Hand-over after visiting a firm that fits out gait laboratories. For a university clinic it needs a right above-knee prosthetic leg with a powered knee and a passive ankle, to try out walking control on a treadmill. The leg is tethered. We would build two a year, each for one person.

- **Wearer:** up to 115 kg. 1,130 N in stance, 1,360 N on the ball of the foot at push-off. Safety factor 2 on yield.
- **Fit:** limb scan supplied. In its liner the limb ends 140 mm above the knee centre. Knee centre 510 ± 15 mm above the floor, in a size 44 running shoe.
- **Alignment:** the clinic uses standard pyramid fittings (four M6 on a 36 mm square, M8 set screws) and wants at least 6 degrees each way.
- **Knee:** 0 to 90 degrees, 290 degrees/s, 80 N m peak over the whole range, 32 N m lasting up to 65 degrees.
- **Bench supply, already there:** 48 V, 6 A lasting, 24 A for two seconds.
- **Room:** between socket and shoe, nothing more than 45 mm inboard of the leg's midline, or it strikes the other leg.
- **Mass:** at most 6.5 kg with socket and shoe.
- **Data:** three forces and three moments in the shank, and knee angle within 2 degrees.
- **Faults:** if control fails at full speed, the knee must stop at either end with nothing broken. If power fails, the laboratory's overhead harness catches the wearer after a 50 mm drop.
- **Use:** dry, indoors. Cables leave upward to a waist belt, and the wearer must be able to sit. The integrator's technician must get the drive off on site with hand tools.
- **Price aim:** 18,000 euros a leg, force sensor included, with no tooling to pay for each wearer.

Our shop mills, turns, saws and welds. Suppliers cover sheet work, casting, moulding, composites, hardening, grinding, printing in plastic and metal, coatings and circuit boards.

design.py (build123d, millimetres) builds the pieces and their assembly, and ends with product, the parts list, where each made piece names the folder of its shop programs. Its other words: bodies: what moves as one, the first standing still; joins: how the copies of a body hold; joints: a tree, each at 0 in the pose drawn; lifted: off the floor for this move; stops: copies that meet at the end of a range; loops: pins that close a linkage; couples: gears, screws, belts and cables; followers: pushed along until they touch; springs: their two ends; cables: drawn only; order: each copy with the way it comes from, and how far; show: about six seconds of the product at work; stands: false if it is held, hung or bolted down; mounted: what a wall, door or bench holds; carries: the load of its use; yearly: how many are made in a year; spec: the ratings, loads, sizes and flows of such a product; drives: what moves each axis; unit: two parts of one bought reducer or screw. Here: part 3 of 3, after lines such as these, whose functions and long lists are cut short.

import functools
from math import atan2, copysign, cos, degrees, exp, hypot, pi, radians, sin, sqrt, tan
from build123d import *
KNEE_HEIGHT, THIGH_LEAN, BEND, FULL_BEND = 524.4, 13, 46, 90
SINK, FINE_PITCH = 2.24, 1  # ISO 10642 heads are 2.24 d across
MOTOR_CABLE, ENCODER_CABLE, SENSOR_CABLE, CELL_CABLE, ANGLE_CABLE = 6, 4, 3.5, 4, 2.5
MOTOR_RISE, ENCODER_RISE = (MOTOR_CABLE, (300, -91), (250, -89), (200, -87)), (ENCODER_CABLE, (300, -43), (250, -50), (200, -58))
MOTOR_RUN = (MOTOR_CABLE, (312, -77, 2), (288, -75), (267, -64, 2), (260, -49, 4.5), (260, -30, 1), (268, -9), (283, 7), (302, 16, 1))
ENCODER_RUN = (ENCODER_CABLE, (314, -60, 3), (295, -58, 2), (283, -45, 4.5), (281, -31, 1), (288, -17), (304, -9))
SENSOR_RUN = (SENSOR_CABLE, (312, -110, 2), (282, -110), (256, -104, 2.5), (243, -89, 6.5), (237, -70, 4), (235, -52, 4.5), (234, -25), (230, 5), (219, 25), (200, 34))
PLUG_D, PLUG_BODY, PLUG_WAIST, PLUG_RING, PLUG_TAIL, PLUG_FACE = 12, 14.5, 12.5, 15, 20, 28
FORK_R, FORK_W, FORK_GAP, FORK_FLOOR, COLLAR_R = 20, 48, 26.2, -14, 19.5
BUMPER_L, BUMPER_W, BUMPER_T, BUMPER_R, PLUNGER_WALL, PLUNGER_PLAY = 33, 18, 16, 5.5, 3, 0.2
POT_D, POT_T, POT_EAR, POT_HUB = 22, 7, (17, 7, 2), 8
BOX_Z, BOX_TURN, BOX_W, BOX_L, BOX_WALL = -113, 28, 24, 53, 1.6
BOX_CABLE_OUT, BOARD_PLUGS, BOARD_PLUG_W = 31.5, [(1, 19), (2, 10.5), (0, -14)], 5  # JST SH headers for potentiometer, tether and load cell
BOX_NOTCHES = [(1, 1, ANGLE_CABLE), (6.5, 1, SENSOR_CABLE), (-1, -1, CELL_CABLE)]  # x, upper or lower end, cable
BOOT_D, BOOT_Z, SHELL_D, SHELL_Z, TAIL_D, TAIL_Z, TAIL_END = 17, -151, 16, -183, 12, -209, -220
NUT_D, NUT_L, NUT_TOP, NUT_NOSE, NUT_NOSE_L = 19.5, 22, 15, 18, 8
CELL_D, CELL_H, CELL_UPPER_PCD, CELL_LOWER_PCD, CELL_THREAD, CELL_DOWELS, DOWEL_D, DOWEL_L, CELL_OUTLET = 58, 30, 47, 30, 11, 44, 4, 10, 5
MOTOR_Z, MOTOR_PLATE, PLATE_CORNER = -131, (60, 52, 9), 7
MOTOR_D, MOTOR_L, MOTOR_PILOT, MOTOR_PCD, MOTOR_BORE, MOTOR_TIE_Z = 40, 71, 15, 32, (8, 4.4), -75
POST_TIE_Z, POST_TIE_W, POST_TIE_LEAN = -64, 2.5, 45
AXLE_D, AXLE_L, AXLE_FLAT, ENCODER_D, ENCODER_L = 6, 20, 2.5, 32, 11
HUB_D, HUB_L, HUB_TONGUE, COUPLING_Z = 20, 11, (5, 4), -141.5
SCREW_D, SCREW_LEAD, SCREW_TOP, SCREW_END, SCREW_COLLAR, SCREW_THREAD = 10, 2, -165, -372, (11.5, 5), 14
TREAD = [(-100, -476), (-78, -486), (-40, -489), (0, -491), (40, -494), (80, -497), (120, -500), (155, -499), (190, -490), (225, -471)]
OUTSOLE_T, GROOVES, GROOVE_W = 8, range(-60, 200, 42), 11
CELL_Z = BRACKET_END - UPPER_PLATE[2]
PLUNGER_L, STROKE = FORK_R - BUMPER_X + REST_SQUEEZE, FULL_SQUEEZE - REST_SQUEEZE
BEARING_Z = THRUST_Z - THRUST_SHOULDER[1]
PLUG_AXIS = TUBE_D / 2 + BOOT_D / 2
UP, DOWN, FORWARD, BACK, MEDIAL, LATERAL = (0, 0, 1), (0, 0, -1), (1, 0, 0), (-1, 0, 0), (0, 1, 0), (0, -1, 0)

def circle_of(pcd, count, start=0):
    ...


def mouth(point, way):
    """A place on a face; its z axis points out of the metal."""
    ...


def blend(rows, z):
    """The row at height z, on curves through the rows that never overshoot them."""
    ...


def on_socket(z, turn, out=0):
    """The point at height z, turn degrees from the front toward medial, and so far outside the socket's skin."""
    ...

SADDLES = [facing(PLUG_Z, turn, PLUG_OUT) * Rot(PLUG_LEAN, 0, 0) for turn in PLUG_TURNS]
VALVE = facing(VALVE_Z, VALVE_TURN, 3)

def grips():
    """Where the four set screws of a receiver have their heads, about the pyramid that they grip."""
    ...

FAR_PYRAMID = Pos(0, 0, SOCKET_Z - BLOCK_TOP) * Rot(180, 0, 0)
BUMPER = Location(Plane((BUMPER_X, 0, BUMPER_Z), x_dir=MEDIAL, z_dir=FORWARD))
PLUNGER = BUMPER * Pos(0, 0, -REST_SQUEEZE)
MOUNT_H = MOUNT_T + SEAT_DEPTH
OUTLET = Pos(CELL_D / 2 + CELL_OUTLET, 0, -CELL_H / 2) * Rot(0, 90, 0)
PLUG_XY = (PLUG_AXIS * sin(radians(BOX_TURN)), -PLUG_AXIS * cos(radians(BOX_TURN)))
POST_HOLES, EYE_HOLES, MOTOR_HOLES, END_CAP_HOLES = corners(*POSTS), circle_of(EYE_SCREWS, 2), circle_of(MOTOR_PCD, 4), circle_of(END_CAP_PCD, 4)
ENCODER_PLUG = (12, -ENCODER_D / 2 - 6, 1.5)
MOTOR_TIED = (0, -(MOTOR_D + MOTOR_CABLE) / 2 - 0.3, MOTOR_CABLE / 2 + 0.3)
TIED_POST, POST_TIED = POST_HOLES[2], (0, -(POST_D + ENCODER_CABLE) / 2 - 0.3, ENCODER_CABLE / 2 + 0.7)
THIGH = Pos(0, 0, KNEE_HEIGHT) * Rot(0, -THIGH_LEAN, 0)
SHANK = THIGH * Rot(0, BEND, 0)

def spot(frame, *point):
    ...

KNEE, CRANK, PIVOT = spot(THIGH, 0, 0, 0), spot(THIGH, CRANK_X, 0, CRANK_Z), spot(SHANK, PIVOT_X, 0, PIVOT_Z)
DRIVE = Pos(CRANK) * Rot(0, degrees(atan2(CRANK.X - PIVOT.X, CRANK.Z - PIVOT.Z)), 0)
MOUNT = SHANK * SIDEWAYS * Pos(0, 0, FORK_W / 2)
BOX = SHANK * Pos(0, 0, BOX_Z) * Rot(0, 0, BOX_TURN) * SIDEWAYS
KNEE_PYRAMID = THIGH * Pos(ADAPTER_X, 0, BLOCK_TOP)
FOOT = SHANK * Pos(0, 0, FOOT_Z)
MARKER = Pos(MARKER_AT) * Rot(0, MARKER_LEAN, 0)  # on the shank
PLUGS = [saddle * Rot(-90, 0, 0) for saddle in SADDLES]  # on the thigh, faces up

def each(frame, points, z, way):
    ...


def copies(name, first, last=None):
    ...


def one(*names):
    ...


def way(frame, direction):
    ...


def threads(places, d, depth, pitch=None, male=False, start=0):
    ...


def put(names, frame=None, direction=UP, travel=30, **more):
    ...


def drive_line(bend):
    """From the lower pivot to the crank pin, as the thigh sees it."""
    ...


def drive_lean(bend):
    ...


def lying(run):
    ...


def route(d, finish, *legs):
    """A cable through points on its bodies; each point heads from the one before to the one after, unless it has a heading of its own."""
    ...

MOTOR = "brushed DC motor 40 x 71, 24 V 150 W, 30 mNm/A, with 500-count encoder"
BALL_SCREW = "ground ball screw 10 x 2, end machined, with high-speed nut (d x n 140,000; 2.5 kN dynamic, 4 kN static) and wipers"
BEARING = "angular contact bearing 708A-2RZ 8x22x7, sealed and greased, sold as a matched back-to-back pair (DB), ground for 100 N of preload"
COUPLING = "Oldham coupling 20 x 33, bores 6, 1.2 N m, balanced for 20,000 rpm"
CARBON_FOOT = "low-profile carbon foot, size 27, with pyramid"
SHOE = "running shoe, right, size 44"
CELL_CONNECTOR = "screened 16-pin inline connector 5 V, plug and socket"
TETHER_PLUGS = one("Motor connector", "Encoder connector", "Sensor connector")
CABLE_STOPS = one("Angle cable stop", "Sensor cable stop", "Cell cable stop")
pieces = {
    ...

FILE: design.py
    "Motor tie": {"bought": "cable tie 4.8 x 200", "material": "PA6", "finish": "white plastic", "flexible": True, "grams": 1},
    "Post tie": {"bought": "cable tie 2.5 x 100", "material": "PA6", "finish": "white plastic", "flexible": True, "grams": 0.3},
    "Strap": {"bought": "hook-and-loop cinch strap, 25 wide", "material": "fabric", "finish": "#1c1c24 fabric", "grams": 9},
    "Cell socket": {"bought": CELL_CONNECTOR, "finish": "black plastic", "grams": 12},
    "Cell plug": {"bought": CELL_CONNECTOR, "finish": "nickel", "grams": 18},
    "Load cell": {"bought": "six-axis load cell 58 x 30, 5 V, 2800 N, 250 N m, six full bridges of 500 ohm", "material": "stainless steel", "finish": "#4a4744 paint", "grams": 345,
                  "threads": threads(each(Pos(), circle_of(CELL_UPPER_PCD, 6), 0, UP) + each(Pos(), circle_of(CELL_LOWER_PCD, 6), -CELL_H, DOWN), 5, CELL_THREAD)},
    "Foot pyramid": {"bought": CARBON_FOOT, "material": "titanium", "finish": "stainless steel", "grams": 110},
    "Foot spring": {"bought": CARBON_FOOT, "material": "carbon fibre", "finish": "black plastic", "grams": 140},
    "Foot shell": {"bought": "polyurethane foot shell, size 27", "material": "foam", "finish": "#d2a078 rubber", "grams": 200},
    "Shoe upper": {"bought": SHOE, "material": "fabric", "finish": "#8a909e fabric", "grams": 110},
    "Shoe midsole": {"bought": SHOE, "material": "foam", "finish": "#7595b0 rubber", "grams": 120},
    "Shoe outsole": {"bought": SHOE, "material": "rubber", "finish": "#1f78b4 rubber", "grams": 80},
    "Shoe lace": {"bought": SHOE, "material": "fabric", "finish": "#c4c6cc fabric", "grams": 3},
    "Toe marker": {"bought": "reflective motion-capture marker 11, on a rubber base", "material": "rubber", "finish": "#b4b4b0 rubber", "grams": 1},
    "Motor": {"bought": MOTOR, "finish": "black paint", "grams": 460, "threads": threads(each(Pos(), MOTOR_HOLES, 0, DOWN), 4, 7)},
    "Motor shaft": {"bought": MOTOR, "finish": "steel", "grams": 20},
    "Encoder": {"bought": MOTOR, "finish": "black plastic", "grams": 15},
    "Coupling hub": {"bought": COUPLING, "finish": "aluminium", "grams": 9, "threads": threads([mouth((HUB_D / 2, 0, -HUB_L / 2), FORWARD)], 4, (HUB_D - AXLE_D) / 2)},
    "Coupling disc": {"bought": COUPLING, "finish": "black plastic", "grams": 4},
    "Thrust bearing outer": {"bought": BEARING, "finish": "steel", "grams": 8},
    "Thrust bearing inner": {"bought": BEARING, "finish": "steel", "grams": 4},
    "Ball screw": {"bought": BALL_SCREW, "finish": "steel", "grams": 100, "threads": threads([Pos(0, 0, BEARING_Z + SCREW_THREAD)], 8, SCREW_THREAD - 1, male=True)},
    "Ball nut": {"bought": BALL_SCREW, "finish": "steel", "grams": 40, "threads": threads([Pos(0, 0, NUT_TOP - NUT_L)], NUT_NOSE, NUT_NOSE_L, FINE_PITCH, True)},
    **{name: {"bought": size, "finish": "blackened steel"} for name, size in {
        "Socket screw": "ISO10642 M6x25", "Pyramid screw": "ISO10642 M6x16", "Receiver screw": "ISO10642 M6x14",
        "Alignment screw": "ISO4026 M8x14", "Shaft set screw": "ISO4026 M6x12", "Fork bolt": "ISO7380 M6x65", "Bracket bolt": "ISO7380 M6x55", "Pinch screw": "ISO4762 M5x25",
        "Plate screw": "ISO10642 M5x16", "Upper cell screw": "ISO10642 M5x16", "Lower cell screw": "ISO10642 M5x20", "Eye screw": "ISO10642 M5x16",
        "Post screw": "ISO7380 M5x16", "Motor screw": "ISO4762 M4x10", "Hub screw": "ISO4026 M4x6", "Tie bolt": "ISO4762 M5x70",
        "Bearing cap screw": "ISO10642 M4x12", "Lid screw": "TAPPING 2.2x16"}.items()},
    **{name: {"bought": size} for name, size in {
        "Shaft washer": "ISO7089 M8", "Shaft nut": "ISO7040 M8", "Potentiometer pin": "ISO2338 3x8", "Mount screw": "ISO10642 M3x12", "Guard screw": "ISO10642 M3x12",
        "Cap screw": "ISO10642 M2.5x16", "Bolt washer": "ISO7089 M6", "Bolt nut": "ISO7040 M6", "Dowel": "ISO2338 4x10", "Journal nut": "ISO7040 M8"}.items()},
}

SHOE_PARTS, FOOT_PARTS = one("Shoe upper", "Shoe midsole", "Shoe outsole", "Shoe lace"), one("Foot pyramid", "Foot spring")
bodies = {
    "thigh": one("Socket", "Knee block"),
    "shank": one("Knee fork", "Sensor mount", "Potentiometer", "Sensor cap", "Pylon", "Fork bolt", "Pylon tape", "Junction box", "Junction board", "Junction lid", "Cell socket",
                 "Cell plug", "Strap", "Lower bracket", "Pivot yoke", "Upper cell plate", "Load cell", "Lower cell plate", "Foot receiver", "Foot shell",
                 "Extension bumper", "Knee guard", "Potentiometer pin", "Mount screw", "Fork sleeve", "Toe marker") + FOOT_PARTS + SHOE_PARTS + CABLE_STOPS
    + [c for name, count in (("Knee bush", 2), ("Guard screw", 2), ("Bracket sleeve", 2), ("Pinch screw", 2), ("Cap screw", 2), ("Bracket bolt", 3), ("Bolt washer", 4), ("Bolt nut", 4), ("Lid screw", 2),
                             ("Box tie", 2), ("Pivot pin", 2), ("Plate screw", 4), ("Upper cell screw", 6), ("Lower cell screw", 6), ("Dowel", 5), ("Receiver screw", 4)) for c in copies(name, count)]
    + copies("Alignment screw", 9, 12),
    "drive": one("Drive eye", "Crank bearing", "Top plate", "Motor plate", "Motor", "Encoder", "Motor tie", "Post tie", "Thrust plate", "Bearing cap")
    + [c for name, count in (("Crank washer", 2), ("Eye screw", 2), ("Post screw", 4), ("Post", 4), ("Motor screw", 4), ("Spacer", 4), ("Tie bolt", 4), ("Thrust bearing outer", 2),
                             ("Bearing cap screw", 4)) for c in copies(name, count)],
    "rotor": one("Motor shaft", "Coupling disc", "Ball screw", "Preload ring", "Journal nut") + copies("Coupling hub", 2) + copies("Hub screw", 2) + copies("Thrust bearing inner", 2),
    "carrier": one("Nut carrier", "Ball nut") + copies("Pivot bearing", 2) + copies("Pivot washer", 2),
    "plunger": one("Stop plunger"),
}

# Every metal thread without a locknut is set with medium threadlocker, the ball nut's nose and the set screws too.
order = [
    put("Knee fork-1"),
    put("Knee bush-1", SHANK, LATERAL), put("Knee bush-2", SHANK, MEDIAL), put("Dowel-5", SHANK, LATERAL),
    put("Extension bumper-1", SHANK, FORWARD, 40), put("Stop plunger-1", SHANK, FORWARD),
    {"group": "block", "steps": [put("Knee block-1"), put("Knee washer-1", THIGH, LATERAL), put("Knee washer-2", THIGH, MEDIAL), put(copies("Stop pad", 2), THIGH, DOWN, 60)]},
    put("@block", SHANK, UP, 60),
    put("Knee shaft-1", THIGH, LATERAL, 70), put("Shaft washer-1", THIGH, MEDIAL), put("Shaft nut-1", THIGH, MEDIAL), put("Shaft set screw-1", THIGH, UP, 60),
    put("Knee guard-1", SHANK, FORWARD), put(copies("Guard screw", 2), SHANK, FORWARD),
    put("Pylon-1", SHANK, DOWN, 60), put("Fork sleeve-1", SHANK, MEDIAL, 60), put("Pinch screw-1", SHANK, MEDIAL, 40),
    put("Sensor mount-1", SHANK, LATERAL), put("Mount screw-1", SHANK, LATERAL), put("Fork bolt-1", SHANK, LATERAL, 70),
    put("Bolt washer-1", SHANK, MEDIAL), put("Bolt nut-1", SHANK, MEDIAL),
    put("Potentiometer pin-1", SHANK, LATERAL), put(one("Potentiometer", "Potentiometer rotor"), SHANK, LATERAL),
    put("Sensor cap-1", SHANK, LATERAL), put(copies("Cap screw", 2), SHANK, LATERAL),
    put("Lower bracket-1", SHANK, DOWN, 100), put(copies("Bracket sleeve", 2), SHANK, MEDIAL, 60), put("Pinch screw-2", SHANK, MEDIAL, 40),
    put("Pivot yoke-1", SHANK, BACK), put(copies("Bracket bolt", 3), SHANK, LATERAL, 70),
    put(copies("Bolt washer", 2, 4), SHANK, MEDIAL), put(copies("Bolt nut", 2, 4), SHANK, MEDIAL),
    {"group": "cell", "steps": [put("Upper cell plate-1"), put(copies("Dowel", 2), SHANK, DOWN), put("Load cell-1", SHANK, DOWN), put(copies("Upper cell screw", 6), SHANK, UP)]},
    put("@cell", SHANK, DOWN), put(copies("Plate screw", 4), SHANK, DOWN, 60),
    {"group": "sole plate", "steps": [put("Lower cell plate-1"), put(copies("Dowel", 3, 4), SHANK, UP)]},
    put("@sole plate", SHANK, DOWN), put(copies("Lower cell screw", 6), SHANK, DOWN),
    put("Foot receiver-1", SHANK, DOWN), put(copies("Receiver screw", 4), SHANK, DOWN, 60),
    {"group": "spindle", "steps": [
        # The bearings go in as their maker paired them, back to back, with the V marks on the outer rings in line
        put("Thrust plate-1"), put(one("Thrust bearing outer", "Thrust bearing inner"), DRIVE, DOWN), put(["Thrust bearing outer-2", "Thrust bearing inner-2"], DRIVE, DOWN),
        put("Bearing cap-1", DRIVE, DOWN), put(copies("Bearing cap screw", 4), DRIVE, DOWN), put(one("Ball screw", "Ball nut"), DRIVE, DOWN, 50),
        put("Preload ring-1", DRIVE, UP), put("Journal nut-1", DRIVE, UP),
        put(copies("Coupling hub", 2) + one("Coupling disc"), DRIVE, UP), put("Hub screw-2", DRIVE, MEDIAL), put(copies("Spacer", 4), DRIVE, UP),
        {"group": "motor", "steps": [put("Motor plate-1"), put(one("Motor", "Motor shaft", "Encoder"), DRIVE, UP), put(copies("Motor screw", 4), DRIVE, DOWN), put("Motor tie-1", in_place="tied")]},
        put("@motor", DRIVE, UP), put("Hub screw-1", DRIVE, FORWARD), put(copies("Post", 4), DRIVE, UP, 100), put(copies("Tie bolt", 4), DRIVE, DOWN, 80),
        {"group": "eye", "steps": [put("Drive eye-1"), put("Crank bearing-1", DRIVE, LATERAL), put("Crank washer-1", DRIVE, LATERAL), put("Crank washer-2", DRIVE, MEDIAL),
                                   put("Top plate-1", DRIVE, DOWN), put(copies("Eye screw", 2), DRIVE, DOWN)]},
        put("@eye", DRIVE, UP), put(copies("Post screw", 4), DRIVE, UP),
        {"group": "carrier", "steps": [put("Nut carrier-1"), put("Pivot bearing-1", DRIVE, LATERAL), put("Pivot bearing-2", DRIVE, MEDIAL),
                                       put("Pivot washer-1", DRIVE, LATERAL), put("Pivot washer-2", DRIVE, MEDIAL)]},
        put("@carrier", DRIVE, DOWN, 110)]},
    put("@spindle", THIGH, BACK, 40, turn={"at": CRANK, "axis": MEDIAL, "angle": 12}),  # the eye enters the clevis first; then the carrier swings into the yoke
    put("Crank pin-1", THIGH, LATERAL, 60), put("Pivot pin-1", SHANK, LATERAL), put("Pivot pin-2", SHANK, MEDIAL), put("Post tie-1", in_place="tied"),
    put("Pylon tape-1", in_place="wound"), put("Junction box-1", BOX, UP), put(copies("Box tie", 2), in_place="tied"),
    put("Junction board-1", BOX, UP), put(CABLE_STOPS, BOX, UP), put("Junction lid-1", BOX, UP), put(copies("Lid screw", 2), BOX, UP),
    put(one("Cell socket", "Cell plug"), BOX, UP), put("Strap-1", in_place="wound"),
    put(FOOT_PARTS, SHANK, DOWN, 40),
    *[put(f"Alignment screw-{9 + k}", FOOT * grip, UP, 20) for k, grip in enumerate(grips())],
    put("Foot shell-1", in_place="opened"), put(SHOE_PARTS, SHANK, DOWN, 120),  # shell and unlaced shoe are flexed on, toe first
    put("Toe marker-1", SHANK * MARKER, UP),
    put("Pyramid adapter-1", THIGH, UP), put(copies("Pyramid screw", 4), THIGH, UP), put("Double receiver-1", THIGH, UP),
    *[put(f"Alignment screw-{1 + k}", KNEE_PYRAMID * grip, UP, 20) for k, grip in enumerate(grips())],

    {"group": "socket", "steps": [
        put("Socket-1"), put(copies("Floor sleeve", 4), THIGH, DOWN), put("Socket anchor-1", THIGH, UP, 300), put("Pyramid adapter-2", THIGH, DOWN), put(copies("Socket screw", 4), THIGH, DOWN),
        put("Suction valve-1", THIGH * VALVE, UP),
        *[put(plug, THIGH * saddle, UP) for plug, saddle in zip(TETHER_PLUGS, SADDLES)], put(copies("Plug tie", 3), in_place="tied"), put("Liner-1", THIGH, UP, 290)]},
    put("@socket", THIGH, UP),
    *[put(f"Alignment screw-{5 + k}", KNEE_PYRAMID * FAR_PYRAMID * grip, UP, 20) for k, grip in enumerate(grips())],
    put("Thigh wrap-1", in_place="wound"),
]


def plug_end(k):
    return (*spot(PLUGS[k], 0, 0, -PLUG_TAIL), way(PLUGS[k], DOWN))


def motor_tied(up):
    return (*MOTOR_TIED[:2], MOTOR_TIE_Z + up, UP)


def notch(k, out):
    x, end, _ = BOX_NOTCHES[k]
    return (x, end * (BOX_L / 2 + out), BOX_CABLE_OUT, LATERAL)


def header(k):
    x, end, _ = BOX_NOTCHES[k]
    return (x, BOARD_PLUGS[k][1] + end * BOARD_PLUG_W / 2, BOX_CABLE_OUT, LATERAL)


# Supply and signals. Computer, acquisition card, amplifier and stop button stand off the leg, with the mains and all fuses.
# 48 V: four-quadrant amplifier (6 A lasting, 24 A for two seconds; it limits the knee's torque and speed) > changeover contactor, both contacts 40 A at 60 V DC
# > Motor connector, two pins of 16 A a lead > white cable, a twisted pair of 1.5 mm2 > Motor.
# Soft limits, which no gait setting overrides, slow the knee from 290 degrees a second to 30 at either stop: extending from 25 degrees of bend, and flexing from 65.
# Apart from the computer, a window comparator on the angle signal works the amplifier's two limit inputs: the motor gets no extending current past straight, and no flexing current past the full bend
# The latching stop button, the watchdog or a power cut stops the treadmill and drops the contactor, which parts the motor from the amplifier and closes it on a braking resistor of 1.8 ohm, 100 W.
# At 290 degrees a second the motor makes 38 V and drives 18 A through it: the swinging shank stops in 0.15 s with 35 N m at most, and even with the foot held the nut takes only 1900 N.
# The resistor damps the knee, but doesn't hold it: unpowered or unplugged, it folds under the wearer. So this laboratory leg is worn only with the overhead harness,
# which takes the wearer's weight after a drop of 50, at about 40 degrees of bend and under 1500 N on the nut. There is no brake and no fan.
# 5 V, 40 mA from the card > Encoder connector > grey cable, 8 cores > Encoder; A, B and index return to the card's counter.
# 5 V, 150 mA from the card > Sensor connector > thin cable, 11 cores and a screen > Junction board J3. Six forces (2 V at full scale), their 2.5 V reference, the angle and a ground sense
# return on cores that carry no supply current; the card reads each force against the reference, and reference and angle against the sense.
# Junction board J2 > seven twisted pairs and a screen > Cell socket, Cell plug > Load cell: one pair feeds the bridges, and each bridge has a pair to its own amplifier on the board.
# The screen runs through from the cell's case, and is earthed at the bench alone. Junction board J1 > 3 cores > Potentiometer.
cables = [
    route(MOTOR_CABLE, "#f2f0ea plastic",
          ("thigh", THIGH, plug_end(0), *lying(MOTOR_RUN), (71, 20, 321), (90, 12, 333), (98, -16, 348), (66, -52, 381), on_socket(396, -64, 7), (-18, -81, 376), (-24, -78, 338), *lying(MOTOR_RISE),
           (-12, -49, 165), (-32, -43, 127, (-0.75, 0.1, -0.65))),
          ("drive", DRIVE, (-58, -27, -70, (0.05, 0, -1)), (-28, -28, -105, (1, 0.1, 0)), motor_tied(-3), motor_tied(7.5))),
    route(ENCODER_CABLE, "#c9c9c4 plastic",
          ("thigh", THIGH, plug_end(1), *lying(ENCODER_RUN), (74, -7, 335), (108, -4, 360), (112, -14, 392), (80, -32, 404), (53, -45, 386), on_socket(355, -42, 3), *lying(ENCODER_RISE),
           (5, -46.5, 160), (-22, -51, 122, (-0.75, 0, -0.65))),
          ("drive", DRIVE, (-62, -44, -46, (0, 0, -1)), (-41, -30, -70, (1, 0.6, 0)), (TIED_POST[0], TIED_POST[1] + POST_TIED[1], POST_TIE_Z, (1, 0, 0.55)),
           (ENCODER_PLUG[0] - 7, ENCODER_PLUG[1], MOTOR_Z + MOTOR_L + ENCODER_PLUG[2] + 3.5, FORWARD))),
    route(SENSOR_CABLE, "#8f8f88 plastic",
          ("thigh", THIGH, plug_end(2), *lying(SENSOR_RUN), (38, 28, 150), (46, 10, 45, (-0.05, -0.15, -1))),
          ("shank", SHANK, (82, -4, -46, (0.4, -0.1, -0.9)), (68, -12, -72, (-1, -0.3, -0.1)), (36, -22, -69, (-1, -0.2, 0))),
          ("shank", BOX, notch(1, 1), header(1))),
    route(ANGLE_CABLE, "dark grey plastic",
          ("shank", MOUNT, (0, -POT_D / 2 - 2.5, MOUNT_H + 2.5, LATERAL), (0, -FORK_R - 1, MOUNT_H + 2.5, LATERAL), (8, -38, MOUNT_H + 1), (12, -58, MOUNT_H + 1)),
          ("shank", BOX, notch(0, 4), header(0))),
    route(CELL_CABLE, "black rubber",
          ("shank", BOX, header(2), notch(2, -2), (0, BOOT_Z - BOX_Z, PLUG_AXIS + 3, LATERAL))),
    route(CELL_CABLE, "black rubber",
          ("shank", SHANK, (*PLUG_XY, TAIL_END, DOWN), (20, -25, -242), (27, -24, -260), (30, -17, -277), (31, -8, -297), (45, -1, -317), (50, 0, CELL_Z + 1, DOWN)),
          ("shank", SHANK * Pos(0, 0, CELL_Z) * OUTLET, (0, 0, 0, DOWN))),
]

STRAIGHT, BENT = -BEND, FULL_BEND - BEND
GROUND_FORCE, RATED_TORQUE, PEAK_TORQUE, SCREW_FORCE = 1130, 32, 80, 2000  # a wearer of 115 kg stands on it
PUSH_OFF, BALL_X, PUSH_OFF_LINE = 1.2 * GROUND_FORCE, 140, 59  # on the ball of the foot, and aimed so far before the knee: about 155 N m at the load cell
BALL = Vector(BALL_X, 0, blend(TREAD, BALL_X)[1] - OUTSOLE_T)
product = {
    "name": "Tethered powered knee prosthesis",
    "yearly": 2,
    "pieces": pieces,
    "bodies": bodies,
    "joins": [
        *[[bush, "Knee fork-1", "press"] for bush in copies("Knee bush", 2)], ["Extension bumper-1", "Knee fork-1", "glue"], *[[pad, "Knee block-1", "glue"] for pad in copies("Stop pad", 2)],
        *[[washer, f"{seat}-1", "glue"] for name, seat in (("Knee washer", "Knee block"), ("Crank washer", "Drive eye"), ("Pivot washer", "Nut carrier")) for washer in copies(name, 2)],
        ["Knee fork-1", "Pylon-1", "clamp"], ["Lower bracket-1", "Pylon-1", "clamp"], ["Potentiometer pin-1", "Sensor mount-1", "press"],
        *[[dowel, seat, "press"] for dowel, seat in zip(copies("Dowel", 5), one("Upper cell plate") * 2 + one("Lower cell plate") * 2 + one("Knee fork"))],
        ["Crank bearing-1", "Drive eye-1", "press"], *[[needle, "Nut carrier-1", "press"] for needle in copies("Pivot bearing", 2)],
        *[[tie, held, "tie"] for tie, plug in zip(copies("Plug tie", 3), TETHER_PLUGS) for held in (plug, "Socket-1")],
        ["Pivot yoke-1", "Lower bracket-1", "glue"],  # retaining compound takes up the tenon's play; the cross bolt secures it
        ["Socket anchor-1", "Socket-1", "glue"],  # potted in epoxy, and its screws set with thread sealant, so that the socket holds its vacuum
        ["Suction valve-1", "Socket-1", "glue"], *[[tube, "Socket-1", "glue"] for tube in copies("Floor sleeve", 4)], ["Toe marker-1", "Shoe upper-1", "glue"],
        ["Liner-1", "Socket-1", "rests"],  # it is rolled onto the wearer's thigh; suction under its seals holds it in the socket, 100 N at 0.13 bar
        ["Thigh wrap-1", "Socket-1", "tie"], ["Pylon tape-1", "Pylon-1", "glue"], ["Motor tie-1", "Motor-1", "tie"], ["Post tie-1", "Post-3", "tie"], ["Strap-1", "Pylon-1", "tie"], ["Strap-1", "Cell plug-1", "tie"],
        ["Foot pyramid-1", "Foot spring-1", "glue"],  # the foot is sold with its pyramid fixed on; its maker's fastening isn't drawn
        ["Foot shell-1", "Foot spring-1", "snap"],
        *[[tie, held, "tie"] for tie in copies("Box tie", 2) for held in one("Pylon tape", "Junction box")],
    ],
    "joints": [
        {"name": "knee", "type": "hinge", "on": "thigh", "moves": "shank", "at": KNEE, "axis": MEDIAL, "range": [STRAIGHT, BENT], "lifted": True},
        {"name": "crank pin", "type": "hinge", "on": "thigh", "moves": "drive", "at": CRANK, "axis": MEDIAL, "range": [drive_lean(b) - drive_lean(BEND) for b in (0, FULL_BEND)]},
        {"name": "nut", "type": "slide", "on": "drive", "moves": "carrier", "at": PIVOT, "axis": way(DRIVE, UP), "range": [drive_line(BEND).length - drive_line(b).length for b in (0, FULL_BEND)]},
        {"name": "screw", "type": "hinge", "on": "drive", "moves": "rotor", "at": spot(DRIVE, 0, 0, BEARING_Z), "axis": way(DRIVE, UP)},
        {"name": "plunger", "type": "slide", "on": "shank", "moves": "plunger", "at": (SHANK * PLUNGER).position, "axis": way(SHANK, BACK), "range": [0, STROKE]},
    ],
    "followers": [{"joint": "plunger", "between": one("Stop plunger", "Knee block"), "toward": -1}],
    "springs": [{"copy": "Extension bumper-1", "from": ["shank", spot(SHANK * BUMPER, 0, 0, -BUMPER_T)], "to": ["plunger", (SHANK * PLUNGER).position]}],
    "loops": [{"between": ["carrier", "shank"], "at": PIVOT, "axis": MEDIAL}],
    "couples": [{"follows": "screw", "drive": "nut", "ratio": -360 / SCREW_LEAD, "between": one("Ball screw", "Ball nut"), "unit": True}],
    "stops": [{"joint": "plunger", "at": 0, "between": ["Stop plunger-1", "Knee guard-1"]}, {"joint": "plunger", "at": STROKE, "between": ["Stop plunger-1", "Knee fork-1"]},
              {"joint": "knee", "at": BENT, "between": ["Knee fork-1", "Stop pad-1"]}],
    # The peak holds over the whole range: 12 to 14.5 A up to 70 degrees, and 23.3 A and 1980 N at full bend. There the shorter lever leaves 20 N m lasting
    "drives": [{"joint": "knee", "by": one("Motor", "Motor shaft"), "rated": RATED_TORQUE, "peak": PEAK_TORQUE, "speed": 290, "brake": False}],
    "cables": cables,
    "order": order,
    "show": [{"move": {"knee": bend - BEND}, "seconds": seconds} for bend, seconds in ((2, 0.6), (16, 0.4), (5, 0.5), (62, 0.7), (2, 0.7), (16, 0.4), (5, 0.5), (FULL_BEND, 1.3), (BEND, 0.9))],
    "stands": False,
    "mounted": ["Socket-1"],  # it is worn on the thigh, not bolted down
    "carries": [{"on": ["Shoe outsole-1"], "newtons": GROUND_FORCE, "way": way(SHANK, UP)}],
    "spec": {"grams": 5200,
             "volts": 48, "watts": 150, "loads": [{"joint": "knee", "newton_metres": PEAK_TORQUE}, {"on": "Nut carrier-1", "newtons": SCREW_FORCE, "way": way(DRIVE, DOWN)},
                                                  {"on": "Shoe outsole-1", "newtons": PUSH_OFF, "at": spot(SHANK, *BALL), "way": way(SHANK, (Vector(PUSH_OFF_LINE, 0, 0) - BALL).normalized())}]},
}
